**Background**

Fruit growers mow the grass between their tree rows many times a season, often on slopes and wet ground. A ride-on mower leaves a strip beside the trunks, which is then trimmed by hand. We need a battery-electric robotic lawn mower that follows the rows by itself, can be taken over by remote control, and also cuts between the trunks on one side. We expect to build 300 a year.

**Goals**

- Main cut 800 mm wide, with its height set remotely from 25 to 90 mm.
- A side cut on the left that reaches at least 200 mm beyond the machine's own running gear and leaves no uncut strip beside the main cut.
- The side cutter gives way to a trunk and returns unaided. On level ground its steady push on the trunk stays below 200 N.
- Travel at 5 km/h or more, and work on slopes of 15 degrees in any direction.
- Seven hours of light mowing on one charge.

**Constraints**

- Mass at most 400 kg; mean ground pressure at most 20 kPa.
- Height at most 800 mm, to pass under branches.
- Length at most 2.3 m with the side cutter in its working position.
- With the side cutter pushed aside, the machine passes a gap of 1.4 m.
- Touching an obstacle ahead at 0.5 m/s must stop the machine before any rigid part of it strikes.
- An emergency stop within reach from outside must work without software.
- Outdoor use in rain, dust and wet clippings; electronics protected to IP54.
- The battery must lift out from above with a workshop hoist.
- It works with a hand-held remote control and a portable satellite-correction base station, both bought.

---

**What the orchard asks of the machine**

I size the running gear for the full 400 kg. On 15 degrees the slope pulls with 400 × 9.81 × sin 15° = 1,016 N. Rolling resistance, taken as a tenth of the weight on the ground, adds 379 N. The side cutter meets trunks all day, so it must yield without waiting for a sensor.

**1. Tracks carry it**

Four tyres with contact patches of 120 × 100 mm would press with 3,924 N / 0.048 m² = 82 kPa. Two 150 mm rubber tracks, with 710 mm between the outer road wheels, give 3,924 / 0.213 = 18 kPa. Each track has four 120 mm road wheels, a screw-adjusted idler, a carrier roller and a rear sprocket.

The wheels sit in a bent 4 mm S355 channel. Each axle screws from outside into a boss on the inner flange, so a wheel can be changed without reaching behind the track.

**2. Travel drives**

Eight teeth at 60 mm pitch give a pitch radius of 76.4 mm. Each sprocket needs 1,395 × 0.0764 / 2 = 53 Nm. A 4.8 Nm servo motor through a 15:1 worm gearbox gives about 61 Nm at 85% efficiency. At 3,000 rpm the sprocket turns at 200 rpm: 200 × 8 × 0.06 m = 96 m/min, or 5.8 km/h.

The gearbox is rated at 105 Nm and the drive can peak at 150 Nm, so peaks must stay short. A 6206 bearing beside each sprocket takes the track's pull off the gearbox. The motor's 10 Nm spring brake holds the machine on the slope, which takes 1,016 × 0.0764 / (2 × 15) = 2.6 Nm.

**3. Two blades between the tracks**

One 800 mm blade at 3,000 rpm would have a tip speed of 126 m/s. Two 410 mm blades run at 64 m/s. Their centres are 390 mm apart across the machine, so the swaths overlap by 20 mm. Side by side they would collide; staggered by 160 mm, the tips pass with 11.5 mm to spare.

Each blade sits on its own 1.5 kW motor, with no belt to guard. A chain curtain, side skirts and a rubber rear flap are there to contain thrown stones; a thrown-object test has to show that they do.

**4. The deck stays level as it lifts**

A deck hinged 800 mm from its blades would tilt 4.7 degrees over the 65 mm asked, which is 33 mm across one blade. I hang it instead from two cross tubes with 150 mm arms, coupled by tie rods as a parallelogram. It runs from 20 to 100 mm.

One 3,000 N actuator works on a lever that stays between 76 and 83 mm, so it gives at least 228 Nm. A 45 kg deck needs 66 Nm. The actuator only pushes, so the deck can ride up over a mound.

**5. The side cutter swings on springs**

A wider fixed deck would hit the trunks. A motor-driven arm would have to see each trunk and move the cutter about 235 mm in roughly 0.15 s at full speed. A sprung arm needs neither sensing nor power.

The cutter hangs 686 mm from a vertical pivot behind the frame, inside a freely rolling disc 470 mm across. On its stop, 30 degrees back, its 465 mm cut overlaps the deck's by 38 mm and reaches 237 mm beyond the left track. At 25 degrees it would reach 264 mm but overlap by only 11 mm, and the trailing cutter would leave a strip on right-hand bends tighter than about 43 m radius; at 30 degrees that limit is about 13 m. It can swing 65 degrees rearward.

Two tension springs give 53 Nm on the stop, about 75 Nm halfway and 47 Nm at full swing. A trunk met squarely feels 53 / 0.594 = 89 N, and one grazing the outer edge 53 / 0.343 = 155 N. The head weighs about 16 kg; with the arm it needs about 33 Nm on a 15 degree slope, so the springs should still return it. A damper that works only on the return eases the arm onto its rubber buffer.

The cutter uses nylon line, because a steel blade would be too harsh this close to bark. A second parallelogram lifts the head. Its 2,000 N actuator has a 52 mm lever, giving 104 Nm against about 50 Nm of load. A ground skid is set by hand in 20 mm steps.

**6. Stopping on contact**

The bump bar pivots below the front tube. It trips after 7 mm and has 58 mm of travel left. At 4 m/s², stopping from 0.5 m/s takes 31 mm, which leaves 27 mm, or 54 ms, for the relay and brakes.

Both bar sensors and the stop button go straight to a safety relay. It closes the track brakes and makes the drivers brake every motor, then drops the main contactor 3 s later.

**7. Energy, electronics and leads**

The 51.2 V, 180 Ah pack holds 9.2 kWh, enough for seven hours at 1.3 kW. It lies above the deck, under a lid on gas struts.

The electronics share a gasketed rear box. Its filter fan moves 80 m³/h, which carries off about 400 W at a 15 K rise; the walls must shed the rest of the 500 W. Cables leave through grommets. Those to the nose follow the side rails; those to the deck and the arm have loops at the moving joints. The top panel's leads let it lift 200 mm for service.

**Making 300 a year**

- Frame and cage: square S235 tube, sawn, drilled and welded. Sleeves stop through-bolts crushing the frame tubes.
- Brackets, ribs and levers: laser-cut S235. Threads are drilled and tapped from the solid.
- Covers: 1.5 mm DC01, laser-cut and bent. Straight bends need no dedicated tooling.
- Hubs, spacers and pins: turned steel.
- Wheel rims and guard disc: spun steel, which suits round shells at this volume.
- Disc rim: moulded rubber, 15 mm deep in front of the steel lip.
- Most welded groups are painted; most turned steel parts are zinc-plated.
- Bought: tracks, gearboxes, motors, actuators, bearings, battery, damper, gas struts, drivers and sensors.

**Assembly and service**

1. Weld and coat the frame with its battery tray and rear box.
2. Fit gearboxes, sprockets and motors, then the track beams, wheels and idlers.
3. Hang the lift tubes and couple them; raise the finished deck from below.
4. Run the idlers back, lever the tracks on and tension them.
5. Fit the bump bar and shim its pivots.
6. Fit the electronics and close the top panel.
7. Fit side panels and cage, lower the battery in, and fit the lid.
8. Bolt on the hitch, then the arm and head. Hook the springs in slack and draw them up with their adjusters.
9. Test travel, cutting and every stop.

**Check against the brief**

- Main cut 800 mm: met, 390 + 410 mm. Height 25 to 90 mm: met, 20 to 100 mm.
- Side reach 200 mm: met, 237 mm. No uncut strip: met on a straight run, with 38 mm of overlap, and on right-hand bends down to about 13 m radius; missed on tighter ones, where the trailing cutter runs wide. A stop further back would lower that radius but cost reach; the buyer must be asked which bends count.
- Push on a trunk below 200 N: met by calculation while the disc is being pushed aside, 155 N at most. Missed if the mower stops as the disc rolls off behind the trunk: the lever shrinks to nothing as trunk, disc and pivot line up, and below 53 / 200 = 0.265 m with the arm near its stop, or 75 / 200 = 0.375 m with it halfway, the push passes 200 N. A way to relieve the springs there has to be worked out, then tested.
- Unaided return on 15 degrees: to be tested; at least 47 Nm against about 33 Nm.
- 5 km/h: met, 5.8 km/h. Climbing 15 degrees: met by calculation, 61 Nm against 53 Nm; grip, turning and work across the slope to be tested.
- Seven hours: to be tested; it depends on the grass.
- Mass 400 kg: met on estimate, at 300 to 350 kg; to be weighed.
- Ground pressure 20 kPa: met, 18 kPa even at 400 kg.
- Height 800 mm: met, 696 mm. Length 2.3 m: met, about 2.12 m. Gap 1.4 m: met, 1.25 m over the bump bar.
- Stop from 0.5 m/s: to be tested for obstacles that reach the bar; missed for those lower than about 0.4 m, which pass under it, and for branches that hang above it; both are left to the radars. A fallen person could go under the deck, so contact edges below the bar and across the nose, with as much give as the bar, must trip the same relay; what carries them has to be worked out, and how low the lower one can hang in grass has to be tested. The model below doesn't have these edges; they must be made before release.
- Emergency stop within reach: met, 0.65 m up and 0.35 m in from the right track's outer edge. Without software: met for the track brakes and the power cut, which the relay switches directly. The cutters are braked by their drivers, so their run-down without that braking is to be tested. Every driver, the tracks' included, brakes through a hardwired input that needs no software. Without it, a hung one could, until the contactor drops, drive its cutter, or a track against its closed brake: the 150 Nm peak is 150 / (15 × 0.85) = 11.8 Nm at the motor, and the brake holds 10 Nm.
- IP54: to be tested on the closed box.
- Battery out from above: met, 580 × 664 mm through the lid opening of 607 × 870 mm.
- Remote control and base station: link to be tested. Following the rows by itself: not shown; its software has to be worked out and tried in the rows.

Weak spots still open:

- The bar cannot stop the machine from full speed. The radars must slow it first. They monitor themselves and number and checksum their messages; the travel driver keeps to 0.5 m/s unless valid ones keep arriving and report a clear way, so a radar's fault or silence slows the machine too.
- A trunk struck at full speed may dent the disc's hidden lip by about 1 mm. Unless the buyer agrees to that, the lip must be thicker.
- The swing springs' hooks see about 900 MPa in bending at full swing (16 × 770 N × 38.5 mm / (π × 5.5³)), before any allowance for curvature. Handbooks allow about 45% of the wire's strength, some 700 MPa, over millions of swings, so the hooks need tighter loops or screwed-in ends before release, then a life test.

design.py (build123d, millimetres) builds the pieces and their assembly, and ends with product, the parts list, where each made piece names the folder of its shop programs. Its other words: bodies: what moves as one, the first standing still; joins: how the copies of a body hold; joints: a tree, each at 0 in the pose drawn; stops: copies that meet at the end of a range; loops: pins that close a linkage; couples: gears, screws, belts and cables; springs: their two ends; cables: drawn only; order: each copy with the way it comes from, and how far; show: about six seconds of the product at work; beside: lies by the product; yearly: how many are made in a year; spec: the ratings, loads, sizes and flows of such a product; drives: what moves each axis; tools: tool points with their payload. Part 1 of 6:

FILE: design.py
"""Tracked orchard mower, 800 mm cut, with a swing disc on a rear arm. +x is its left side, +y its rear."""

from functools import cache
from math import acos, asin, atan2, cos, degrees, hypot, pi, radians, sin, tan

from build123d import *


# Main frame
TUBE, TUBE_WALL, HEAVY_WALL = 40, 2, 2.5
FRAME_X, FRAME_FRONT, FRAME_REAR, FRAME_TOP = 435, -700, 590, 365  # outside faces
RAIL_X, RAIL_IN, RAIL_Z, FRAME_BOTTOM = FRAME_X - TUBE / 2, FRAME_X - TUBE, FRAME_TOP - TUBE / 2, FRAME_TOP - TUBE
NOSE_TUBE_Y = -560
CROSS_Y = (-220, -20, 298)
LEG_Y, LEG_BOTTOM, OUTRIGGER_TOP = (-258, 10, 305), 215, 245  # the upper run of the track may sag 20 before it meets an outrigger
FOOT_T, FOOT_BOLT_X, FOOT_BOLT_Y = 6, 476, 34
EYE_Y, LOOM_BOLT_Y, TIE_DOWN_Y = -556, 37, 558
SPARE_BOLT = (491, 311)  # y, z; it stops a hole for attachments in each drive plate
CRUSH_SLEEVE, EYE_SLEEVE, HITCH_SLEEVE = (14, 2.5), (16, 2.5), (20, 3.5)  # diameter and wall of the tubes that carry M8, M10 and M12 bolts through the frame
SLEEVE_HOLE, EYE_HOLE, HITCH_HOLE = (d + 0.2 for d, _ in (CRUSH_SLEEVE, EYE_SLEEVE, HITCH_SLEEVE))
PLUG_GRIP, PLUG_RIBS = 0.05, (-3, -6, -9)  # the end plugs' ribs are 1 mm larger than their tubes' bores; they are drawn as bent into them
CLINCH = {4: (5.4, 7.9, 2), 5: (6.4, 8.7, 2), 6: (8.7, 11, 4)}  # hole, body and height of the clinch nuts
VENT = 5  # vents the welded tubes
FORK_PLAY, WELD_PLAY = 0.5, 2  # each side: of a stack in a bent or welded fork, which its bolt draws in, and between two wide weldments
EDGE_BREAK = 0.3  # laser-cut pieces are tumbled, or brushed if they are large; the break is drawn on the large ones that a hand meets

# Tracks: 150 x 60 rubber tracks with crossbars
TRACK_X, TRACK_W, TRACK_PITCH, TRACK_T, TREAD_H = 515, 150, 60, 18, 12
WHEEL_D, WHEEL_Y = 120, (-355, -105, 105, 355)
WHEEL_Z = TREAD_H + TRACK_T + WHEEL_D / 2
WHEEL_HALF, IDLER_HALF, RIM_T = 58, 46, 2.5
LUG_X, LUG_W, LUG_PLAY = 10, 10, 3  # the track's guide lugs, and their play between the rims
RIM_BACK = LUG_X + LUG_W + LUG_PLAY
WHEEL_HUB, WHEEL_SHOULDER, WHEEL_BORE, RECESS, SPACER_OD, RING_W = 54, 56, 44, 3, 27, 8
WHEEL_BEARING = (20, 47, 14)  # 6204
WHEEL_SEAT, IDLER_SEAT = (half - RECESS - WHEEL_BEARING[2] for half in (WHEEL_HALF, IDLER_HALF))
IDLER_Y, IDLER_Z = -446, 206  # where a track of 39 links is taut
SPROCKET_Y, SPROCKET_Z, SPROCKET_TEETH, SPROCKET_T, SPROCKET_TIP = 440, 205, 8, 12, 83
SPROCKET_ROOT = round(SPROCKET_TEETH * TRACK_PITCH / (2 * pi) - TRACK_T / 2, 1)
HUB_L, HUB_SEAT, HUB_SHOULDER = 40, 48, 15.5
CARRIER_Y, CARRIER_D = 190, 80
BEAM_W, BEAM_L, BEAM_T, BEAM_TOP = 134, 712, 4, 172
RUNNER_Y, RUNNER_BOLT_Y, RUNNER_BOLT_Z, RUNNER_BOTTOM, RUNNER_T = 230, 46, 111, 62, 3
FORK_W, FORK_T, FORK_H, FORK_BACK, FORK_BACK_T = 112, 5, 64, -330, 10
GUIDE, GUIDE_WALL, GUIDE_FRONT, GUIDE_REAR, SLIDE_REAR, LOCK_Y = 45, 2, -252, -20, -78, -228  # the idler runs back 50 to take the track, and forward 24 as it wears
GUIDE_Z, SLIDE_Z = BEAM_TOP + GUIDE / 2, BEAM_TOP + GUIDE_WALL + TUBE / 2
GUIDE_END_T, BOSS_T = 16, 10  # each as thick as its screw
AXLE_HEAD, TAB_T, TAB_LIP, TAB_TOP, TAB_BEND = 10, 2, 19.7, 32, 102
AXLE_BOSS_D, AXLE_BOSS_T, WHEEL_THREAD, IDLER_THREAD, SWING_THREAD = 32, 12, 14, 19, 15
COLLAR_L = BEAM_W / 2 - BEAM_T - FORK_PLAY - WHEEL_HALF + RECESS
RUNNER_HALF = BEAM_W / 2 - BEAM_T - FORK_PLAY
TAB_HOLE, TAB_DROP = 9, 20.5  # takes the lock tab's tongue

# Travel drives
DRIVE_PLATE_T, REDUCER_RATIO, REDUCER_CENTRES, REDUCER_X, REDUCER_PCD, REDUCER_SPIGOT = 8, 15, 63, 325, 100, 70
SUPPORT_BEARING, SUPPORT_L, SUPPORT_D, SUPPORT_FLANGE, FLANGE_D = (30, 62, 16), 57, 74, 8, 120  # a 6206 beside each sprocket takes the track's pull off the gearbox
MOTOR_Y, MOTOR_Z, MOTOR_FLANGE, MOTOR_CORNER, MOTOR_BOLT, MOTOR_L, COLLAR_T = SPROCKET_Y - REDUCER_CENTRES, 295, 110, 29, 46, 215, 3

# Pins and bushes
SPROCKET_KEYWAY, BLADE_KEYWAY = (8, 15.8), (6, 12.8)  # width and reach from the axis, to DIN 6885
PIN, PIN_HOLE, PIN_PLAY, EAR_T, EAR_GAP, EYE_GAP, SLEEVE_L = 12, 12.2, 0.5, 6, 45, 21, 14
BUSH_OD, BUSH_L, BUSH_FLANGE, BUSH_GRIP, LEVER_T, BEARING_GRIP = 14, 9, 1, 0.04, 10, 0.025
PIVOT_SCREW, STRUT_SCREW = (12, 16, 10, 16, 18, 9), (8, 12, 6, 11, 13, 5.5)  # shoulder, thread and head, each as diameter and length, to ISO 7379

# Deck and its lift
DECK_X, DECK_T, DECK_TOP, DECK_FRONT, DECK_KNEE, DECK_REAR, DECK_FLARE, SKIRT_Z = 424, 2.5, 205, -572, -486, 280, 14, 82
DECK_LIP = DECK_TOP + (DECK_KNEE - DECK_FRONT) * tan(radians(DECK_FLARE))
CUT, BLADE_L, BLADE_T, BLADE_Z = 800, 410, 4, 95
BLADES = (((CUT - BLADE_L) / 2, -270), (-(CUT - BLADE_L) / 2, -110))  # staggered, so that their swaths overlap, and 20 beyond the swing of the chains
STAGGER, DECK_RIB_T, DECK_RIB_H = BLADES[1][1] - BLADES[0][1], 3, 50  # each motor's seat is welded between two ribs
BLADE_HUB_L, BLADE_BOLT, SEAT_T, SEAT_PCD, NOSE_D = 25, 26, 8, 160, 58
BAFFLE_R, BAFFLE_ARC, BAFFLE_H = 212, 130, 112
CHAINS, CHAIN_PITCH, CHAIN_ROD, CHAIN_ROD_L, CHAIN_ROD_Y, CHAIN_ROD_Z, CURTAIN_Z = 40, 21, 6, 868, -568.5, 186, 208
ROD_LUGS, ROD_LUG_T = [k * CHAIN_PITCH for k in range(-15, 16, 6)], 3
CURTAIN_BOLTS = [(-393, 0), *[(c + dx, dz) for c in (-250, 0, 250) for dx, dz in ((-22, 1), (0, -3), (22, 1))], (393, 0)]
FLAP_Z, FLAP_T, FLAP_BOLTS = 180, 4, (-380, -190, 0, 190, 380)
ROCKER_Y, ROCKER_Z, ROCKER_D, ROCKER_ARM, CRANK, CRANK_LEAN, LEVER = (-476, 60), 305, 36, 150, 103, 8, 83
CRANK_X, HANGER_X, HANGER_T, LUG_T, ROCKER_WALL, PLUG_RIM = 360, 405, 20, 10, 4, 3
DECK_LUG_X = CRANK_X - BUSH_FLANGE - WELD_PLAY - LUG_T
CRANK_TIP = (-CRANK * sin(radians(CRANK_LEAN)), CRANK * cos(radians(CRANK_LEAN)))
LEVER_TIP = (-LEVER * sin(radians(CRANK_LEAN)), LEVER * cos(radians(CRANK_LEAN)))
ANCHOR_Y, ANCHOR_Z = -235, 388
DECK_RANGE = (-30, 2)  # cutting heights 20 to 100

# Battery and rear box
TRAY_X, TRAY_FRONT, TRAY_REAR, TRAY_TOP, TRAY_T = 340, -468, 140, 415, 2.5
BATTERY_X, BATTERY_FRONT, BATTERY_REAR, BATTERY_H, BATTERY_BOLT_X, BATTERY_BOLT_Y = 298, -446, 134, 195, 316, (-385, -270, 70)
BOX_X, BOX_FRONT, BOX_KNEE, BOX_REAR, BOX_TOP, BOX_FLANGE, END_FLANGE, SLOPE, SHEET, FLOOR_T = 430, 177, 390, 586, 608, 36, 24, 38, 1.5, 1.5
BOX_SLOPE = (BOX_REAR - BOX_KNEE) / cos(radians(SLOPE))
BOX_LOW, FLOOR_Z = BOX_TOP - (BOX_REAR - BOX_KNEE) * tan(radians(SLOPE)), FRAME_TOP + FLOOR_T
GASKET_W, GASKET_T, SEAL_GAP, SPACER_D = 16, 3, 2, 8  # spacers leave the foam squeezed by a third
PANEL_Z, PANEL_SHIFT = BOX_TOP + SEAL_GAP, SEAL_GAP * tan(radians(SLOPE / 2))
PANEL_KNEE = BOX_KNEE + PANEL_SHIFT
PANEL_SCREW_X, PANEL_SCREW_Y, PANEL_SCREW_SLOPE = 408, (200, 365), (35, 215)
END_SCREW_X, END_SCREW = (-204, 0, 204), 14  # along the top panel's front and rear edges
KNEE_SCREW_X, KNEE_SCREW, KNEE_STRIP = 105, (13, 22), (128, 26, 32)  # before and behind the top panel's bend
SOCKET_Y, SOCKET_Z, SOCKET_BOLT = 285, 490, 36
RECEIVER_Y, RECEIVER_BOLTS = 292, [(x, y) for x in (-112, 112) for y in (-32, 32)]
ANTENNA, STOP_BUTTON, GAUGE, ISOLATOR, PANEL_HOLE = (-285, 250), (-245, 310), (290, 245), (298, 330), 22.3  # IEC 60947-5-1 panel holes
STEM_WASHER, STEM_SEAL = (22, 30, 1.2), 1  # the rubber washer under each of them, and its thickness when squeezed
FRONT_GROMMETS = {  # x, z
    "Loom grommet": ((385, 455), (-385, 455)), "Power grommet": ((345, 505),), "Charge grommet": ((345, 555),), "Deck grommet": ((60, 392),), "Motor grommet": ((-12, 392), (-54, 392)),
}
REAR_GROMMET, GROMMET_HOLE, SMALL_HOLE, DRAINS = (-135, 425), 30, 8, ((380, 525), (-380, 525))
GROMMET_WAYS = {  # diameter and place of each cable that a grommet grips
    "Loom grommet": ((5, 0, 4), (4, -4, -3), (4, 4, -3)), "Power grommet": ((10, 0, -6), (10, 0, 6)), "Charge grommet": ((7, 4, -4), (7, 4, 4), (4, -5, -5), (4, -5, 5)),
    "Deck grommet": ((5, 0, 4), (5, 0, -4)), "Motor grommet": ((14, 0, 0),), "Arm grommet": ((12, 4, 0), (5, -7, 0)),
}
PLUG_Y, PLUG_BODY, PLUG_SOCKET = -40, (70, 36, 38), (48, 24, 14)  # the battery's plugs lie on its left side, with 100 of room to pull them
PLUG_Z = [FRONT_GROMMETS[name][0][1] for name in ("Power grommet", "Charge grommet")]
FAN_X, FILTER_Y, VENT_Z, VENT_FLANGE, VENT_T, VENT_HOLE, VENT_SCREW, FAN_DEPTH = 100, 275, 522, 150, 12, 122, 66, 44
CLIP_Y, CLIP_Z, CLIP_BORE, CLIP_AXIS, CLIP_REACH = 8, 44, 10, 7.3, 13  # the loom's P-clip on its bracket
MODULES = {  # x, y, length, width, height
    "Travel driver": (0, 505, 200, 120, 65),
    "Computer": (-150, 385, 150, 105, 45),
    "Converter": (195, 510, 110, 70, 35),
    "Distributor": (160, 395, 130, 55, 35),
    "Contactor": (205, 265, 60, 55, 70),
    "Fuse holder": (325, 225, 90, 35, 35),
    "Control fuse": (330, 268, 50, 25, 30),
    "Safety relay": (10, 385, 100, 45, 70),
}
BLADE_DRIVERS, BLADE_DRIVER, MODULE_EAR = ((-145, 255), (-315, 255), (-195, 490)), (120, 75, 40), 8
BOARD_AT, BOARD, BOARD_R, BOARD_T, BOARD_HOLES, STANDOFF = (70, 275), (130, 90), 3, 1.6, (120, 80), 12
BOARD_PLUGS = {  # x, y on the board
    "supply": (42, 34), "relay": (22, 34), "CAN in": (-12, 34), "CAN out": (-34, 34), "stop contact": (56, 22), "arm actuator": (56, 8), "deck actuator": (56, -14),
    "deck height": (32, -35), "left lamp": (12, -35), "right lamp": (-5, -35), "relay state": (-23, -35), "fan": (-43, -35),
}

# Cage, nose and covers
CAGE, CAGE_WALL, CAGE_X, CAGE_TOP, CAGE_FRONT, CAGE_NOSE_X, CAGE_KNEE, CAGE_REAR = 30, 1.5, 465, 645, -472, 313, 345, 462
NOSE_Y, NOSE_SLOPE, NOSE_BAND, CHEEK, NOSE_FOOT_T, NOSE_BOLT = -575, 53, 62, 114, 6, 35
NOSE_Z = CAGE_TOP - (CAGE_FRONT - NOSE_Y) * tan(radians(NOSE_SLOPE))
CAGE_CORNER_Y = CAGE_FRONT + CAGE_X - CAGE_NOSE_X
NOSE_GAP = 0.2  # leaves room for the nose panel's bend over the mitre
POD_X, POD_FOOT_X, POD_H, FRONT_POD_Z, REAR_POD_Z = 64, 100, 72, 594, 595
LAMP_X, LAMP_Z, LAMP_SCREW, SENSOR_SCREW, CAMERA_SCREW, RADAR_DROP, CAMERA_BACK = 179, 479, 40, 24, 12, 32, 22
SIDE_Y, SIDE_X, SIDE_KNEE, SIDE_LEAN, SIDE_SCREW_Y, SIDE_SCREW_Z, SIDE_FOOT_Y, SIDE_FOOT_X = -70, 463, 488, 16, (-145, 0, 145), 594, 46, 410
LID_T, LID_GAP, LID_REAR, LID_CREASE, LID_RISE, HINGE_X, HINGE_L, HINGE_SCREW = 1.5, 2, 148, 265, 0.22, 181, 60, 20
HINGE_PIN, LEAF_W, LEAF_T, LEAF_HOLE, LID_RESTS, REST_T = (1, 3.6), 24, 1.5, 15, (-240, -60, 120), 8
STRUT_X, STRUT_Y, STRUT_Z, STRUT_EYE, STRUT_LUG_T, STRUT_OPEN, STRUT_STROKE = 415, (6, -285), 628, 10, 3, 485, 200  # the lid's two gas springs
BRACE, BRACE_BACK = 20, 13  # a square tube across the lid, this far ahead of their pins
LID_RIDGE = ((205, -390), (163, 140))
LID_FRONT = CAGE_FRONT + CAGE + LID_GAP
LID_BROW = degrees(atan2(LID_RISE * (LID_CREASE - LID_RIDGE[0][0]), LID_RIDGE[0][1] - LID_FRONT))

# Bump bar
BAR_D, BAR_WALL, BAR_Y, BAR_Z, BAR_X, BAR_WING, BAR_SWEEP, BAR_R = 25, 2, -763, 411, 469, 160, 22, 75
# The bar rides 136 above its pivot and its face 126 ahead of it, so it gives way up to a friction of 1.08: at 30 N, or 80 N on bark. It trips after 7 mm and
# bottoms after 65, near the frame's front; that stops the mower from 0.5 m/s, to which the travel driver holds it near an obstacle.
BUMPER_X, BUMPER_Y, BUMPER_Z, BUMPER_TRAVEL, BUMPER_PLAY = 358, -650, 275, 24, 1.5  # the pivot lies under the front tube
BUMPER_SHIM = (12, 18, 1)  # chosen at assembly to leave 0.5 of that play, so that the arms stay 2 to 3 before their sensors
BRACKET_X = BUMPER_X + LEVER_T + BUSH_FLANGE + BUMPER_PLAY
SENSOR_R, SENSOR_ANGLE, WINDOW_D, WINDOW_LAG = 130, 90, 18, 7  # from 3 degrees on, a slot in each arm lies before its sensor
BUMPER_POST, BUMPER_ANCHOR_Y = (18, 113), -688
POST_L, POST_HOOK, SMALL_POST, LARGE_POST = 30, 7, (12, 8, 4), (20, 12, 6.5)  # diameter, and the neck's diameter and width
BUMPER_SPRING = dict(wire=1.6, outer=18, active_coils=16, free_length=57)

# Swing arm; u runs out along the arm, v across it
SWING_Y, SWING_REST, SWING_RANGE = 720, 30, 65  # on its stop the side cut overlaps the deck's by 38, which keeps right-hand bends clean down to a radius of 13 m
HITCH_T, HITCH_BACK_T, HITCH_X, HITCH_BOLTS, SECTOR_R, STOP_R, BUFFER_D = 6, 8, 95, (-72, -30, 30, 72), 118, 100, 50
STOP_SLEEVE = (21.3, 4.5)  # diameter and wall; it carries the buffer, so that the pin is only sheared
BOOM, BOOM_Z, BOOM_ROOT, BOOM_END, BOOM_PLATE_T = EAR_GAP, 325, 45, 255, 5
SWING_HUB_D, SWING_HUB_L, SWING_BEARING, SWING_COLLAR = 66, 126, (25, 52, 15), 3  # 6205
HITCH_GAP, SWING_WASHER = SWING_HUB_L + 2 * (SWING_COLLAR + FORK_PLAY), (21, 37, 3)
SWING_DRAW = 2 * FORK_PLAY + 1  # the pin's shoulder ends this far inside the lower plate, so that the nut clamps the bearings before it meets the shoulder
STOP_OFFSET = degrees(asin((BOOM + BUFFER_D) / 2 / STOP_R))
STOP_ANGLES = [SWING_REST - STOP_OFFSET + k * (SWING_RANGE + 2 * STOP_OFFSET) / 6 for k in range(7)]
SPRING_ANCHOR, SPRING_U, ANCHOR_L = (48, -82), 222, 40  # to clear the pins
ADJUSTER_L, ADJUSTER_EYE, ADJUSTER_REACH, ADJUSTER_TURN = 70, 8, 28, 16  # the spring's threaded adjuster is turned toward the anchor post
# Two springs, one over the hitch and one under it, each wound with 180 N of initial tension. Together they give 53 N m on the stop and 47 at full swing, which
# holds the head out, and brings it back
SWING_SPRING = dict(wire=5.5, outer=44, active_coils=24, free_length=203.5, initial_tension=180)
# A damper along the rear tube, right of the hitch, lets the arm swing out freely and eases it back onto its buffer
DAMPER_ANCHOR, DAMPER_LEVER, DAMPER_TURN = (-248, 625), 75, -140  # x and y of its fixed pin; its lever on the hub, and that lever's angle to the boom
DAMPER_D, DAMPER_ROD, DAMPER_EYE, DAMPER_OPEN, DAMPER_STROKE, DAMPER_CAP, DAMPER_PISTON = 28, 10, 15, 310, 100, 172, 10
KNEE_U, KNEE_Z, LINK_L, LINK_DROOP, LINK_GAP, LIFT_RANGE = 283, 304, 288, 13, 57, 45
LINK_W, LINK_H, LINK_END = 40, 25, 18
PAD_L, PAD_W, PAD_T, PAD_START = 115, 32, 6, 18  # under the lower link, where it lands on its stop
LINK_BOSS_D, LINK_BOSS_L = 18, EAR_GAP - 2 * (BUSH_FLANGE + PIN_PLAY)
HEAD_U, HEAD_Z = KNEE_U + LINK_L * cos(radians(LINK_DROOP)), KNEE_Z - LINK_L * sin(radians(LINK_DROOP))
JAW, JAW_ANGLE = (14, -58), 62  # the lift's lower stop
ACTUATOR_V = EAR_GAP / 2 + EAR_T + SLEEVE_L + 8

# Side head
DISC_U, DISC_D, DISC_TOP, DISC_BARE, DISC_PCD, DISC_HOLE = 686, 470, 124, 214, 98, 74
DISC_T, DISC_EDGE, DISC_CORNER, DISC_LIP = 2, 220, 4, 92  # the disc's lip lies deep in the rubber rim, which cushions the blow of a trunk
DISC_BEARING = (50, 80, 16)  # 6010
HEAD_BACK, HEAD_W, HEAD_TOP, BASE_Z, BASE_T, GUSSET_T, SIDE_MOTOR_BOLT = -88, 72, 315, 130, 8, 6, 52
GUSSET_HOLES, GUSSET_HOLE_Z = (-37, -5, 27), 165
SIDE_CUT, SIDE_HUB_Z, LINE_D, LINE_Z, LINE_GAP, LINE_POSE = 465, 70, 4, 78, 20, -95  # two doubled nylon lines, which end just inside the rim
LINE_HEAD_R, LINE_HEAD_WALL, LINE_HEAD_H, SAUCER, LINE_HOLE, LINE_SPLAY, END_WASHER_D = 65, 8, 20, 9, 4.5, 18, 36
LINE_HEIGHT = LINE_Z - SIDE_HUB_Z + BLADE_T
GUARD_R, GUARD_T, RIB_T, GUARD_Z, GUARD_H, GUARD_ARC, RIB_ANGLE, GUARD_SKIRT_Z = 268, 3, 4, 177, 38, 104, 20, 66
GUARD_SCREWS = (5, 22, 39, 52, 84, 99)  # degrees along the band
SKID_ANGLE, SKID_D, SKID_TOP, SKID_SLEEVE, SKID_BOLT_Z, SKID_Z = 68, 28, 336, 35, 187, 12
SKID_PAD_W, SKID_PAD_T, SKIRT_NOTCH = 46, 8, 11  # the notch in degrees
POST_PIN, POST_PIN_DROP = (6, 45), 17  # keeps the post from falling through its sleeve

# Remote control and portable RTK unit
REMOTE_AT, RTK_AT = (1490, -245), (1613, 438)

X, Y, Z = Vector(1, 0, 0), Vector(0, 1, 0), Vector(0, 0, 1)
UP, DOWN = (Align.CENTER, Align.CENTER, Align.MIN), (Align.CENTER, Align.CENTER, Align.MAX)


# ---------------------------------------------------------------- Features


def polar(r, angle):
    return r * cos(radians(angle)), r * sin(radians(angle))


def at(x, y, z, up=Z, along=None):
    """A place whose own z points along up, and whose own x along along."""
    up = Vector(up)
    return Plane((x, y, z), x_dir=along or (Y if abs(up.X) > 0.9 else X), z_dir=up).location


def both_halves(*half):
    """The corners of an outline that is symmetric about its y axis."""
    return [*half, *[(-p[0], *p[1:]) for p in reversed(half)]]


class Outline(BaseSketchObject):
    """A closed outline through corners (x, y) or (x, y, radius)."""

    def __init__(self, *corners, mode=Mode.ADD):
        if sum(a[0] * b[1] - b[0] * a[1] for a, b in zip(corners, (*corners[1:], corners[0]))) < 0:
            corners = corners[::-1]
        points, runs = [Vector(*c[:2]) for c in corners], []
        for k, p in enumerate(points):
            a, b = (points[k - 1] - p).normalized(), (points[(k + 1) % len(points)] - p).normalized()
            r, half = (*corners[k], 0)[2], radians(a.get_angle(b)) / 2
            runs.append((p + a * r / tan(half), p + (a + b).normalized() * (r / sin(half) - r), p + b * r / tan(half)) if r else (p,))
        edges = []
        for run, following in zip(runs, runs[1:] + runs[:1]):
            edges += [Edge.make_three_point_arc(*run)] if len(run) == 3 else []
            edges += [Edge.make_line(run[-1], following[0])] if (run[-1] - following[0]).length > 1e-6 else []
        super().__init__(Face(Wire(edges)), mode=mode)


class Holes(BaseSketchObject):
    """Round holes of one diameter in a sketch."""

    def __init__(self, d, *centres):
        super().__init__(Sketch([Pos(*c) * Face(Wire.make_circle(d / 2)) for c in centres or [(0, 0)]]), mode=Mode.SUBTRACT)


class Drilled(BasePartObject):
    """Holes of one diameter and depth, drilled one way from the given points."""

    def __init__(self, d, depth, way, *points):
        super().__init__(Part([Solid.make_cylinder(d / 2, depth, Plane(p, z_dir=way)) for p in points]), mode=Mode.SUBTRACT)


class Tube(BasePartObject):
    """Rectangular tube along x, w across y and h across z. Each end is sawn at (mitre, bevel)."""

    def __init__(self, w, h, wall, length, start=(0, 0), end=(0, 0)):
        Tube.last = dict(w=w, h=h, wall=wall, r=wall + 0.5, length=length, start=start, end=end)
        outer, inner = (Wire.make_rect(w - 2 * k, h - 2 * k) for k in (0, wall))
        section = Face(outer.fillet_2d(wall + 0.5, outer.vertices()), [inner.fillet_2d(0.5, inner.vertices())])
        tube = Solid.extrude(Plane.YZ.offset(-w - h) * section, X * (length + 2 * (w + h)))
        for x, (mitre, bevel), keep in ((0, start, Keep.TOP), (length, end, Keep.BOTTOM)):
            tube = tube.split(Plane((x, 0, 0), z_dir=(1, -tan(radians(mitre)), -tan(radians(bevel)))), keep)
        super().__init__(tube)


class Folded(BasePartObject):
    """Sheet metal. The sketch is its underside (or its top), drawn out to the sharp corners; each fold (a, b, angle) turns up what lies left of a to b.
    The bends get their radius, and the blank with its bend lines is kept for the brake."""

    def __init__(self, sketch, t, *folds, top=False, plane=Plane.XY):
        r, low = (t if t < 6 else 8), -t * top
        frames = [Plane(a, x_dir=Vector(b) - Vector(a), z_dir=Z).location for a, b, _ in folds]
        lengths = [(Vector(b) - Vector(a)).length for a, b, _ in folds]
        backs = [(r + t * ((angle > 0) != top)) * tan(radians(abs(angle)) / 2) for _, _, angle in folds]
        zones = [f * Pos(n / 2, 0) * Face.make_rect(n + 2 * max(t, 1.5 * s), 2 * s) for f, n, s in zip(frames, lengths, backs)]
        panels = list(Sketch(sketch.faces()).cut(*zones).faces())
        bent, flat, solids, blanks, bends = {}, {}, [], [], []
        for (_, _, angle), frame, length, back in zip(folds, frames, lengths, backs):
            local = [frame.inverse() * p for p in panels]
            parent, child = (min(range(len(panels)), key=lambda k: local[k].distance_to((length / 2, side * back, 0))) for side in (-1, 1))
            if not bent:
                bent[parent], flat[parent], base = Location(), Location(), frame * Pos(length / 2, -back - t)
            spans = [[v.X for v in local[k].vertices() if abs(v.Y - side * back) < 1e-4] for k, side in ((parent, -1), (child, 1))]
            x0, x1 = max(map(min, spans)), min(map(max, spans))
            k_factor = 0.38 if r <= t else 0.43
            allowance = radians(abs(angle)) * (r + k_factor * t)
            bent[child] = bent[parent] * frame * Rot(angle, 0, 0) * frame.inverse()
            flat[child] = flat[parent] * frame * Pos(0, allowance - 2 * back) * frame.inverse()
            edge = Face.make_rect(x1 - x0, t, Plane(((x0 + x1) / 2, -back, low + t / 2), x_dir=X, z_dir=Y))
            solids.append(bent[parent] * frame * Solid.revolve(edge, abs(angle), Axis((0, -back, low + t + r), X) if angle > 0 else Axis((0, -back, low - r), -X)))
            line = flat[parent] * frame * Pos(0, allowance / 2 - back)
            blanks.append(line * Pos((x0 + x1) / 2, 0) * Face.make_rect(x1 - x0, allowance))
            bends.append(dict(ends=[(line * Pos(x, 0)).position for x in (x0, x1)], angle=angle, radius=r, k=k_factor))
        solids += [bent[k] * Pos(0, 0, low) * Solid.extrude(panels[k], Z * t) for k in bent]
        Folded.last = dict(t=t, blank=blanks + [flat[k] * panels[k] for k in flat], bends=bends, base=base.position, plane=plane.offset(low))
        super().__init__(plane.location * solids[0].fuse(*solids[1:], tol=1e-4).clean())


class Faceted(Folded):
    """Sheet metal given by its facets in space, counter-clockwise from outside. Each facet after the first starts with the edge that it is folded on."""

    def __init__(self, t, *facets, holes=(), top=False):
        facets = [[Vector(p) for p in f] for f in facets]
        planes = [Plane(f[0], x_dir=f[1] - f[0], z_dir=(f[1] - f[0]).cross(f[-1] - f[0])) for f in facets]
        laid, folds = [Location()], []
        unfolded = lambda k, p: (laid[k] * Pos(planes[k].to_local_coords(Vector(p)))).position
        holder = lambda points, n: next(k for k in range(n) if all(Face(Wire.make_polygon(facets[k])).distance_to(p) < 1e-3 for p in points))
        for n, facet in enumerate(facets[1:], 1):
            k = holder(facet[:2], n)
            a, b = unfolded(k, facet[0]), unfolded(k, facet[1])
            laid.append(Plane((a.X, a.Y, 0), x_dir=(b.X - a.X, b.Y - a.Y, 0), z_dir=Z).location)
            folds.append(((a.X, a.Y), (b.X, b.Y), degrees(atan2(planes[n].y_dir.dot(planes[k].z_dir), planes[n].z_dir.dot(planes[k].z_dir)))))
        faces = [Face(Wire.make_polygon([tuple(unfolded(k, p))[:2] for p in f])) for k, f in enumerate(facets)]
        sketch = faces[0].fuse(*faces[1:], tol=1e-4).clean()
        for d, centre in holes:
            sketch = sketch.cut(Pos(*tuple(unfolded(holder([Vector(centre)], len(facets)), centre))[:2]) * Face(Wire.make_circle(d / 2)))
        super().__init__(sketch, t, *folds, top=top, plane=planes[0])


def cut_edges(part, t):
    """The edges along the outline and the windows of a sheet piece, each with the normals of its two faces."""
    sides = {}
    for face in part.faces():
        for edge in face.edges().filter_by(lambda e: not e.is_closed):
            sides.setdefault(edge, []).append(face.normal_at(edge @ 0.5))
    return {edge: pair for edge, pair in sides.items() if len(pair) == 2 and abs(pair[0].dot(pair[1])) < 0.1 and abs(edge.length - t) > 0.01}


class EdgeBreaks(BasePartObject):
    """Breaks the long straight edges of a sheet piece whose outline runs out in the reliefs of its bends."""

    def __init__(self, part, t):
        wedges = []
        for edge, (a, b) in cut_edges(part, t).items():
            if edge.geom_type == GeomType.LINE and edge.length > 10 * t:
                corners = [edge @ 0 + way * EDGE_BREAK for way in (b - 2 * a, a - 2 * b, a + b)]
                wedges.append(Solid.extrude(Face(Wire.make_polygon(corners)), edge @ 1 - edge @ 0))
        super().__init__(Part() + wedges, mode=Mode.SUBTRACT)


def mirrored(facet):
    """The same facet on the other side, still starting with its fold."""
    return [(-x, y, z) for x, y, z in (facet[1], facet[0], *facet[:1:-1])]


BUMPER_SENSOR = polar(SENSOR_R, SENSOR_ANGLE)
REDUCER_BOLTS = [polar(REDUCER_PCD / 2, a) for a in range(45, 360, 90)]
SEAT_BOLTS = [polar(SEAT_PCD / 2, a) for a in range(45, 360, 90)]
MODULE_SCREWS = [(x + s * (length / 2 + MODULE_EAR), y) for x, y, length, *_ in (*MODULES.values(), *[(*p, *BLADE_DRIVER) for p in BLADE_DRIVERS]) for s in (-1, 1)]
BOARD_SCREWS = [(BOARD_AT[0] + a * BOARD_HOLES[0] / 2, BOARD_AT[1] + b * BOARD_HOLES[1] / 2) for a in (-1, 1) for b in (-1, 1)]

# The track lies round these wheels, counter-clockwise in y and z
TRACK_WHEELS = ((SPROCKET_Y, SPROCKET_Z, SPROCKET_ROOT), (IDLER_Y, IDLER_Z, WHEEL_D / 2), (WHEEL_Y[0], WHEEL_Z, WHEEL_D / 2), (WHEEL_Y[-1], WHEEL_Z, WHEEL_D / 2))
TRACK_NORMALS = [degrees(atan2(b[1] - a[1], b[0] - a[0]) - acos((a[2] - b[2]) / hypot(b[0] - a[0], b[1] - a[1]))) for a, b in zip(TRACK_WHEELS, (*TRACK_WHEELS[1:], TRACK_WHEELS[0]))]
TRACK_WRAPS = [(TRACK_NORMALS[k] - TRACK_NORMALS[k - 1]) % 360 for k in range(4)]
SPROCKET_POSE = TRACK_NORMALS[-1] + TRACK_WRAPS[0] / 2
CARRIER_Z = SPROCKET_Z + (SPROCKET_ROOT - CARRIER_D / 2 - (CARRIER_Y - SPROCKET_Y) * cos(radians(TRACK_NORMALS[0]))) / sin(radians(TRACK_NORMALS[0]))


# ---------------------------------------------------------------- Main frame


def make_side_rail():
    with BuildPart() as rail:  # the left one; the right one is the same, turned over
        y0 = FRAME_FRONT + TUBE / 2
        Tube(TUBE, TUBE, TUBE_WALL, FRAME_REAR - FRAME_FRONT - TUBE, (45, 0), (-45, 0))
        Drilled(SLEEVE_HOLE, TUBE, -Z, *[(SIDE_Y + s * SIDE_FOOT_Y - y0, RAIL_X - SIDE_FOOT_X, TUBE / 2) for s in (-1, 1)])
        Drilled(SLEEVE_HOLE, TUBE, Y, *[(CROSS_Y[0] + s * LOOM_BOLT_Y - y0, -TUBE / 2, 0) for s in (-1, 1)])
        Drilled(EYE_HOLE, TUBE, -Z, (EYE_Y - y0, 0, TUBE / 2))
        Drilled(EYE_HOLE, TUBE, Y, (CAGE_REAR - CAGE / 2 - y0, -TUBE / 2, 0))
    return rail.part


def make_front_tube():
    with BuildPart() as tube:
        Tube(TUBE, TUBE, TUBE_WALL, 2 * RAIL_X, (45, 0), (-45, 0))
    return tube.part


def make_rear_tube():
    with BuildPart() as tube:
        Tube(TUBE, TUBE, TUBE_WALL, 2 * RAIL_X, (45, 0), (-45, 0))
        Drilled(HITCH_HOLE, TUBE, Y, *[(RAIL_X + x, -TUBE / 2, 0) for x in HITCH_BOLTS])
    return tube.part


def make_nose_tube():
    with BuildPart() as tube:
        Tube(TUBE, TUBE, TUBE_WALL, 2 * RAIL_IN)
        Drilled(SLEEVE_HOLE, TUBE, -Z, *[(RAIL_IN + s * (CAGE_NOSE_X - CAGE / 2) + dx, 0, TUBE / 2) for s in (-1, 1) for dx in (-NOSE_BOLT, NOSE_BOLT)])
    return tube.part


def make_cross_tube():
    with BuildPart() as tube:
        Tube(TUBE, TUBE, TUBE_WALL, 2 * RAIL_IN)
        Drilled(VENT, TUBE_WALL, Z, (RAIL_IN, 0, -TUBE / 2))
    return tube.part


def round_tube(d, wall, length):
    with BuildPart() as tube:
        Cylinder(d / 2, length, align=UP)
        Hole(d / 2 - wall)
    return tube.part


def make_crush_sleeve():
    return round_tube(*CRUSH_SLEEVE, TUBE)  # each sleeve is welded in at both ends, and the beads are dressed flush


def make_eye_sleeve():
    return round_tube(*EYE_SLEEVE, TUBE)


def make_hitch_sleeve():
    return round_tube(*HITCH_SLEEVE, TUBE)


def make_leg():
    with BuildPart() as leg:
        Tube(TUBE, TUBE, TUBE_WALL, FRAME_BOTTOM - LEG_BOTTOM)
    return leg.part


def make_outrigger():
    with BuildPart() as outrigger:
        Tube(TUBE, TUBE, TUBE_WALL, OUTRIGGER_TOP - BEAM_TOP - FOOT_T)
    return outrigger.part


def make_beam_foot():
    with BuildPart() as foot:
        with BuildSketch():
            Outline((-4, -48, 4), (55, -48, 8), (55, 48, 8), (-4, 48, 4))
            Holes(11, *[(FOOT_BOLT_X - FRAME_X, s * FOOT_BOLT_Y) for s in (-1, 1)])
            Holes(10, (TUBE / 2, 0))  # drain
        extrude(amount=FOOT_T)
    return foot.part


def make_drive_plate():
    top, front, rear = FRAME_BOTTOM - SPROCKET_Z, LEG_Y[-1] + TUBE / 2 - SPROCKET_Y, FRAME_REAR - SPROCKET_Y - 4
    with BuildPart() as plate:  # its front edge is welded to the rear leg, which takes the track's pull off the rail's wall
        with BuildSketch():
            Outline((front, top), (front, 28, 20), (-52, -70, 20), (35, -70, 30), (68, -35, 30), (68, top - 38, 10), (rear, top - 36, 4), (rear, top))
            Holes(REDUCER_SPIGOT + 0.4)
            Holes(11, *REDUCER_BOLTS, (SPARE_BOLT[0] - SPROCKET_Y, SPARE_BOLT[1] - SPROCKET_Z))
        extrude(amount=DRIVE_PLATE_T)
    return plate.part


def make_tie_down():
    with BuildPart() as block:
        with BuildSketch():
            RectangleRounded(50, 66, 4)
            Holes(24, (0, 4))
        extrude(amount=10)
    return block.part


def make_rocker_hanger():
    top = FRAME_BOTTOM - ROCKER_Z
    with BuildPart() as hanger:
        with BuildSketch():
            Outline((-22, top), (-22, -22, 18), (22, -22, 18), (22, top))
            Holes(16)  # M16 x 1.5
        extrude(amount=HANGER_T)
    return hanger.part


def make_actuator_lug():
    rise = ANCHOR_Z - FRAME_TOP
    with BuildPart() as lug:
        with BuildSketch():
            Outline((-1, -rise), (31, -rise), (16, 16, 14), (-16, 16, 14), (-16, -8, 10))
            Holes(PIN_HOLE)
        extrude(amount=EAR_T)
    return lug.part


def make_battery_tray():
    x, drop = TRAY_X, TRAY_TOP - FRAME_TOP
    with BuildPart() as tray:
        with BuildSketch(mode=Mode.PRIVATE) as flat:
            Outline(*both_halves((x, TRAY_FRONT), (x + 22, TRAY_FRONT, 4), (x + drop, TRAY_FRONT + 90, 10), (x + drop, TRAY_REAR, 4)))
            Holes(9, *[(s * BATTERY_BOLT_X, y) for s in (-1, 1) for y in BATTERY_BOLT_Y])
            with Locations((0, (TRAY_FRONT + TRAY_REAR) / 2)), GridLocations(300, 290, 2, 2):
                RectangleRounded(260, 255, 30, mode=Mode.SUBTRACT)
        Folded(flat.sketch, TRAY_T, ((x, TRAY_REAR), (x, TRAY_FRONT), -90), ((-x, TRAY_FRONT), (-x, TRAY_REAR), -90), top=True)
    return tray.part


def make_loom_bracket():
    with BuildPart() as bracket:
        with BuildSketch():
            Outline(*both_halves((26, 26, 3), (26, -14, 2), (50, -14, 4), (50, 20, 10), (22, 62, 6)))
            Holes(9, (-LOOM_BOLT_Y, 0), (LOOM_BOLT_Y, 0))
            Holes(5.5, (-CLIP_Y, CLIP_Z), (CLIP_Y, CLIP_Z))  # for the loom's clip
        extrude(amount=3)
    return bracket.part


# ---------------------------------------------------------------- Rear box


def make_box_floor():
    with BuildPart() as floor:
        with BuildSketch():
            with Locations((0, (BOX_FRONT + BOX_REAR) / 2)):
                Rectangle(2 * (BOX_X - SHEET), BOX_REAR - BOX_FRONT - 2 * SHEET)
            with Locations((REDUCER_X, MOTOR_Y), (-REDUCER_X, MOTOR_Y)):
                RectangleRounded(MOTOR_FLANGE + 4, MOTOR_FLANGE + 4, 6, mode=Mode.SUBTRACT)
            Holes(CLINCH[4][0], *MODULE_SCREWS)
            Holes(4.2, *BOARD_SCREWS)  # for clinch standoffs
            Holes(SMALL_HOLE, *DRAINS)
        extrude(amount=FLOOR_T)
    return floor.part


def octagon(flats, cut):
    h = flats / 2
    return both_halves((h - cut, -h), (h, cut - h), (h, h - cut), (h - cut, h))


def make_motor_collar():
    with BuildPart() as collar:  # shuts the floor round a travel motor
        with BuildSketch():
            RectangleRounded(MOTOR_FLANGE + 24, MOTOR_FLANGE + 24, 8)
            Outline(*octagon(MOTOR_FLANGE - 1, MOTOR_CORNER - 0.3), mode=Mode.SUBTRACT)  # stretched onto the motor
        extrude(amount=COLLAR_T)
    return collar.part


def on_slope(x, s, lift=0.0):
    """A point s down the rear box's slope."""
    return x, BOX_KNEE + s * cos(radians(SLOPE)) + lift * sin(radians(SLOPE)), BOX_TOP - s * sin(radians(SLOPE)) + lift * cos(radians(SLOPE))


# The reliefs between the box's flanges are welded shut and dressed flush; they are drawn open
END_X, END_FLANGE_X = BOX_X - SHEET, BOX_X - BOX_FLANGE - 0.5
FRONT_SCREWS, REAR_SCREWS = [(x, BOX_FRONT + END_SCREW, BOX_TOP) for x in END_SCREW_X], [on_slope(x, BOX_SLOPE - END_SCREW) for x in END_SCREW_X]


VENT_SCREWS = [(a * VENT_SCREW, b * VENT_SCREW) for a in (-1, 1) for b in (-1, 1)]


def vent_holes(place):
    return [(VENT_HOLE, place.position)] + [(CLINCH[4][0], (place * Pos(*p)).position) for p in VENT_SCREWS]


FAN, FILTER = at(FAN_X, BOX_FRONT, VENT_Z, -Y), at(-BOX_X, FILTER_Y, VENT_Z, -X, -Y)


def make_box_front():
    wall = [(-END_X, BOX_FRONT, FRAME_TOP), (END_X, BOX_FRONT, FRAME_TOP), (END_X, BOX_FRONT, BOX_TOP), (-END_X, BOX_FRONT, BOX_TOP)]
    flange = [(s * END_FLANGE_X, BOX_FRONT + y, BOX_TOP) for s, y in ((-1, 0), (1, 0), (1, END_FLANGE), (-1, END_FLANGE))]
    with BuildPart() as part:
        Faceted(SHEET, wall, flange, holes=[(GROMMET_HOLE, (x, BOX_FRONT, z)) for x, z in sum(FRONT_GROMMETS.values(), ())] + [(CLINCH[5][0], p) for p in FRONT_SCREWS] + vent_holes(FAN), top=True)
    return part.part


def make_box_rear():
    wall = [(END_X, BOX_REAR, FRAME_TOP), (-END_X, BOX_REAR, FRAME_TOP), (-END_X, BOX_REAR, BOX_LOW), (END_X, BOX_REAR, BOX_LOW)]
    flange = [on_slope(s * END_FLANGE_X, BOX_SLOPE - d) for s, d in ((1, 0), (-1, 0), (-1, END_FLANGE), (1, END_FLANGE))]
    with BuildPart() as part:
        Faceted(SHEET, wall, flange, holes=[(GROMMET_HOLE, (REAR_GROMMET[0], BOX_REAR, REAR_GROMMET[1]))] + [(CLINCH[5][0], p) for p in REAR_SCREWS], top=True)
    return part.part


def box_side(side):
    x, inner = BOX_X, BOX_X - BOX_FLANGE
    wall = [(x, BOX_FRONT, FRAME_TOP), (x, BOX_REAR, FRAME_TOP), (x, BOX_REAR, BOX_LOW), (x, BOX_KNEE, BOX_TOP), (x, BOX_FRONT, BOX_TOP)]
    top = [(x, BOX_FRONT + 3, BOX_TOP), (x, BOX_KNEE - 1, BOX_TOP), (inner, BOX_KNEE - 1, BOX_TOP), (inner, BOX_FRONT + 3, BOX_TOP)]
    slope = [on_slope(x, 1), on_slope(x, BOX_SLOPE - 5), on_slope(inner, BOX_SLOPE - 5), on_slope(inner, 1)]
    holes = [(CLINCH[5][0], (PANEL_SCREW_X, y, BOX_TOP)) for y in PANEL_SCREW_Y] + [(CLINCH[5][0], on_slope(PANEL_SCREW_X, s)) for s in PANEL_SCREW_SLOPE]
    with BuildPart() as part:
        if side > 0:
            holes += [(58, (x, SOCKET_Y, SOCKET_Z)), *[(CLINCH[5][0], (x, SOCKET_Y + a * SOCKET_BOLT, SOCKET_Z + b * SOCKET_BOLT)) for a in (-1, 1) for b in (-1, 1)]]
            Faceted(SHEET, wall, top, slope, holes=holes, top=True)
        else:
            Faceted(SHEET, *map(mirrored, (wall, top, slope)), holes=[(d, (-p[0], *p[1:])) for d, p in holes] + vent_holes(FILTER), top=True)
        EdgeBreaks(part.part, SHEET)
    return part.part


def make_box_left():
    return box_side(1)


def make_box_right():
    return box_side(-1)


KNEE_HOLES = [(s * KNEE_SCREW_X, PANEL_KNEE + d) for d in (-KNEE_SCREW[0], KNEE_SCREW[1]) for s in (-1, 1)]


def make_top_panel():
    x, slope = BOX_X, PANEL_KNEE + PANEL_SHIFT
    with BuildPart() as panel:
        with BuildSketch(mode=Mode.PRIVATE) as flat:
            Outline(*both_halves((x, BOX_FRONT, 3), (x, round(slope + BOX_SLOPE + 2), 3)))
            Holes(6, *[(s * PANEL_SCREW_X, y) for s in (-1, 1) for y in (*PANEL_SCREW_Y, *[slope + d for d in PANEL_SCREW_SLOPE])])
            Holes(6, *[(bx, y) for bx in END_SCREW_X for y in (BOX_FRONT + END_SCREW, slope + BOX_SLOPE - END_SCREW)])
            Holes(5.5, *KNEE_HOLES)
            Holes(PANEL_HOLE, ANTENNA, STOP_BUTTON, GAUGE, ISOLATOR)
            Holes(CLINCH[5][0], *[(bx, RECEIVER_Y + by) for bx, by in RECEIVER_BOLTS])
            Holes(20, (0, RECEIVER_Y))
            with Locations((0, PANEL_KNEE + 84)):
                RectangleRounded(100, 100, 8, mode=Mode.SUBTRACT)  # under the sensor pod
        Folded(flat.sketch, SHEET, ((-x, PANEL_KNEE), (x, PANEL_KNEE), -SLOPE))
        chamfer(list(cut_edges(panel.part, SHEET)), EDGE_BREAK)
    return panel.part


def make_knee_strip():
    x, front, rear = KNEE_STRIP
    with BuildPart() as strip:  # stiffens the panel between the receiver and the pod
        with BuildSketch(mode=Mode.PRIVATE) as flat:
            Outline(*both_halves((x, PANEL_KNEE - front, 4), (x, PANEL_KNEE + rear, 4)))
            Holes(5.5, *KNEE_HOLES)
        Folded(flat.sketch, SHEET, ((-x, PANEL_KNEE), (x, PANEL_KNEE), -SLOPE), top=True)
    return strip.part


def pod(slope):
    """A sensor pod on a sloping panel; its origin is the middle of its top front edge. Its corner seams and its foot are welded all round, watertight."""
    depth, seam = POD_H / tan(radians(slope)), 0.3
    front = [(-POD_FOOT_X, 0, -POD_H), (POD_FOOT_X, 0, -POD_H), (POD_X, 0, 0), (-POD_X, 0, 0)]
    top = [(-POD_X, 0, 0), (POD_X, 0, 0), (POD_X, depth, 0), (-POD_X, depth, 0)]
    x = POD_X + seam * (POD_FOOT_X - POD_X) / POD_H
    side = [(x, 0, -seam), (POD_FOOT_X, 0, -POD_H), (x, depth * (1 - seam / POD_H), -seam)]
    holes = [(4.5, (s * SENSOR_SCREW, 0, -RADAR_DROP)) for s in (-1, 1)] + [(4.5, (s * CAMERA_SCREW, CAMERA_BACK, 0)) for s in (-1, 1)]
    with BuildPart() as part:
        Faceted(SHEET, front, top, side, mirrored(side), holes=holes + [(12, (0, 0, -RADAR_DROP)), (SMALL_HOLE, (0, CAMERA_BACK, 0))])
    return part.part


def make_front_pod():
    return pod(NOSE_SLOPE)


def make_rear_pod():
    return pod(SLOPE)

# ---------------------------------------------------------------- Track units


def track_line(offset):
    """The closed line that lies offset outside the track's running face."""
    point = lambda k, a: Vector(*TRACK_WHEELS[k][:2]) + Vector(*polar(TRACK_WHEELS[k][2] + offset, a))
    edges = []
    for k, (leaves, wrap) in enumerate(zip(TRACK_NORMALS, TRACK_WRAPS)):
        edges += [Edge.make_three_point_arc(*[point(k, leaves - wrap * f) for f in (1, 0.5, 0)]), Edge.make_line(point(k, leaves), point((k + 1) % 4, leaves))]
    return edges


def track_places(phase):
    """One place a link on the cords: x along the track, z outward. Phase 0 is a sprocket hole."""
    edges = track_line(TRACK_T / 2)
    length = sum(e.length for e in edges)
    links, places = round(length / TRACK_PITCH), []
    for n in range(links):
        s, k = (edges[0].length / 2 + (n + phase) * length / links) % length, 0
        while s > edges[k].length:
            s, k = s - edges[k].length, k + 1
        way = edges[k] % (s / edges[k].length)
        places.append(Plane(edges[k] @ (s / edges[k].length), x_dir=way, z_dir=way.cross(Z)))
    return places


@cache
def make_track():
    w = TRACK_W / 2
    with BuildPart() as lugs:
        with BuildSketch(Plane.XY.offset(TRACK_T / 2 - 5)):
            for s in (-1, 1):
                Outline(*[(s * a, s * b) for a, b in ((-13, 13), (13, 13), (13, 26), (24, 36), (24, 50), (12, 60), (12, w), (-10, w), (-10, 54), (0, 44), (-13, 32))])
        extrude(amount=TREAD_H + 5)
        with BuildSketch(Plane.XZ.offset(LUG_X)) as guide:
            Outline((-12, -4), (12, -4), (6, -TRACK_T / 2 - 20), (-6, -TRACK_T / 2 - 20))
        extrude(amount=LUG_W)
        extrude(guide.sketch.moved(Pos(0, 2 * LUG_X + LUG_W)), amount=LUG_W)
    with BuildPart() as track:
        with BuildSketch():
            add(Face(Wire(track_line(TRACK_T))))
            add(Face(Wire(track_line(0))), mode=Mode.SUBTRACT)
        extrude(amount=w, both=True)
        with Locations(*track_places(0)):
            Box(33, SPROCKET_T + 3, TRACK_T + 8, mode=Mode.SUBTRACT)
        with Locations(*track_places(0.5)):
            add(lugs.part)
        extrude(Face(Wire(track_line(TRACK_T + TREAD_H))), amount=w, both=True, mode=Mode.INTERSECT)
    return track.part


def make_track_beam():
    x, end = BEAM_W / 2, BEAM_L / 2
    across = lambda z: x + BEAM_TOP - z
    edge, ear = across(98), across(WHEEL_Z - 30)
    side = [(x + 20, -end, 10), (across(WHEEL_Z + 22), WHEEL_Y[0] - 30, 25), (ear, WHEEL_Y[0] - 30, 27)]
    for y in WHEEL_Y:
        side += [(edge, y - 52, 8), (ear, y - 22, 22)] * (y > WHEEL_Y[0]) + [(ear, y + 22, 22), (edge, y + 52, 8)] * (y < WHEEL_Y[-1])
    side += [(a, -b, r) for a, b, r in side[2::-1]]
    with BuildPart() as beam:
        with BuildSketch(mode=Mode.PRIVATE) as flat:
            Outline(*both_halves((IDLER_HALF + 4, 14 - end, 6), (IDLER_HALF + 4, -end), *side))  # notched for the idler when it is run back
            for s in (-1, 1):
                Holes(20.3, *[(s * across(WHEEL_Z), y) for y in WHEEL_Y])
                Holes(TAB_HOLE, *[(s * across(WHEEL_Z - TAB_DROP), y) for y in WHEEL_Y])
                Holes(9, *[(s * across(RUNNER_BOLT_Z), a * RUNNER_Y + b * RUNNER_BOLT_Y) for a in (-1, 1) for b in (-1, 1)])
                Holes(11, *[(s * (TRACK_X - FOOT_BOLT_X), y + b * FOOT_BOLT_Y) for y in LEG_Y for b in (-1, 1)])
        Folded(flat.sketch, BEAM_T, ((x, end), (x, -end), -90), ((-x, -end), (-x, end), -90), top=True)
        chamfer(list(cut_edges(beam.part, BEAM_T)), EDGE_BREAK)
    return beam.part


def make_track_runner():
    x, bolt = RUNNER_HALF, RUNNER_BOLT_Z - RUNNER_BOTTOM
    with BuildPart() as runner:  # keeps the guide lugs down between the road wheels
        with BuildSketch(mode=Mode.PRIVATE) as flat:
            Outline(*both_halves((x + 14, -36, 6), (x + bolt - 8, -58, 6), (x + bolt + 13, -58, 6), (x + bolt + 13, 58, 6), (x + bolt - 8, 58, 6), (x + 14, 36, 6)))
            Holes(9, *[(a * (x + bolt), b * RUNNER_BOLT_Y) for a in (-1, 1) for b in (-1, 1)])
        Folded(flat.sketch, RUNNER_T, ((x, 36), (x, -36), 90), ((-x, -36), (-x, 36), 90))
    return runner.part


def wheel_hub(half):
    r, seat, ledge = WHEEL_HUB / 2, (WHEEL_BEARING[1] - BEARING_GRIP) / 2, half - RECESS - WHEEL_BEARING[2]
    with BuildPart() as hub:  # one tube holds both bearings, and its shoulders set the rims
        with BuildSketch(Plane.XZ):
            end = [(WHEEL_BORE / 2, ledge), (seat, ledge), (seat, half - 0.5), (seat + 0.5, half), (r - 0.8, half), (r, half - 0.8), (r, RIM_BACK), (WHEEL_SHOULDER / 2, RIM_BACK)]
            Outline(*end, *[(a, -b) for a, b in reversed(end)])
        revolve(axis=Axis.Z)
    return hub.part


def make_wheel_hub():
    return wheel_hub(WHEEL_HALF)


def make_idler_hub():
    return wheel_hub(IDLER_HALF)


RIM_HOLE, RIM_CORNER = WHEEL_HUB + 0.2, 4


def wheel_rim(half):
    """A steel cup; its origin is the middle of its floor, inside."""
    r, depth = WHEEL_D / 2, half - RIM_BACK - RIM_T
    with BuildPart() as rim:
        with BuildSketch(Plane.XZ):
            Outline((RIM_HOLE / 2, -RIM_T), (r, -RIM_T, RIM_CORNER + RIM_T), (r, depth), (r - RIM_T, depth), (r - RIM_T, 0, RIM_CORNER), (RIM_HOLE / 2, 0))
        revolve(axis=Axis.Z)
    return rim.part


def make_wheel_rim():
    return wheel_rim(WHEEL_HALF)


def make_idler_rim():
    return wheel_rim(IDLER_HALF)


def sleeve(bore, d, length):
    with BuildPart() as part:
        with BuildSketch(Plane.XZ):
            Outline((bore / 2, 0), (d / 2, 0), (d / 2, length - 0.4), (d / 2 - 0.4, length), (bore / 2 + 0.4, length), (bore / 2, length - 0.4))
        revolve(axis=Axis.Z)
    return part.part


def make_wheel_spacer():
    return sleeve(20.5, SPACER_OD, 2 * WHEEL_SEAT)


def make_idler_spacer():
    return sleeve(20.5, SPACER_OD, 2 * IDLER_SEAT)


def make_spacer_ring():
    return ring(SPACER_OD - BUSH_GRIP, WHEEL_BORE - 0.6, -RING_W / 2, RING_W / 2)  # keeps the spacer on the axis until the axle is in


def make_axle_collar():
    r, shield = SPACER_OD / 2, WHEEL_BEARING[1] / 2 - 0.3
    with BuildPart() as collar:  # its flange centres it in the hub's mouth and shields the bearing
        with BuildSketch(Plane.XZ):
            Outline((10.25, 0), (r, 0), (r, 0.7), (shield, 0.7), (shield, RECESS), (r, RECESS), (r, COLLAR_L - 1), (r - 1, COLLAR_L), (10.75, COLLAR_L), (10.25, COLLAR_L - 0.5))
        revolve(axis=Axis.Z)
    return collar.part


def make_axle_boss():
    with BuildPart() as boss:  # welded to the beam's inner flange, so that a wheel is changed from outside
        with BuildSketch():
            Circle(AXLE_BOSS_D / 2)
            Holes(20)  # M20 x 1.5
        extrude(amount=AXLE_BOSS_T)
    return boss.part
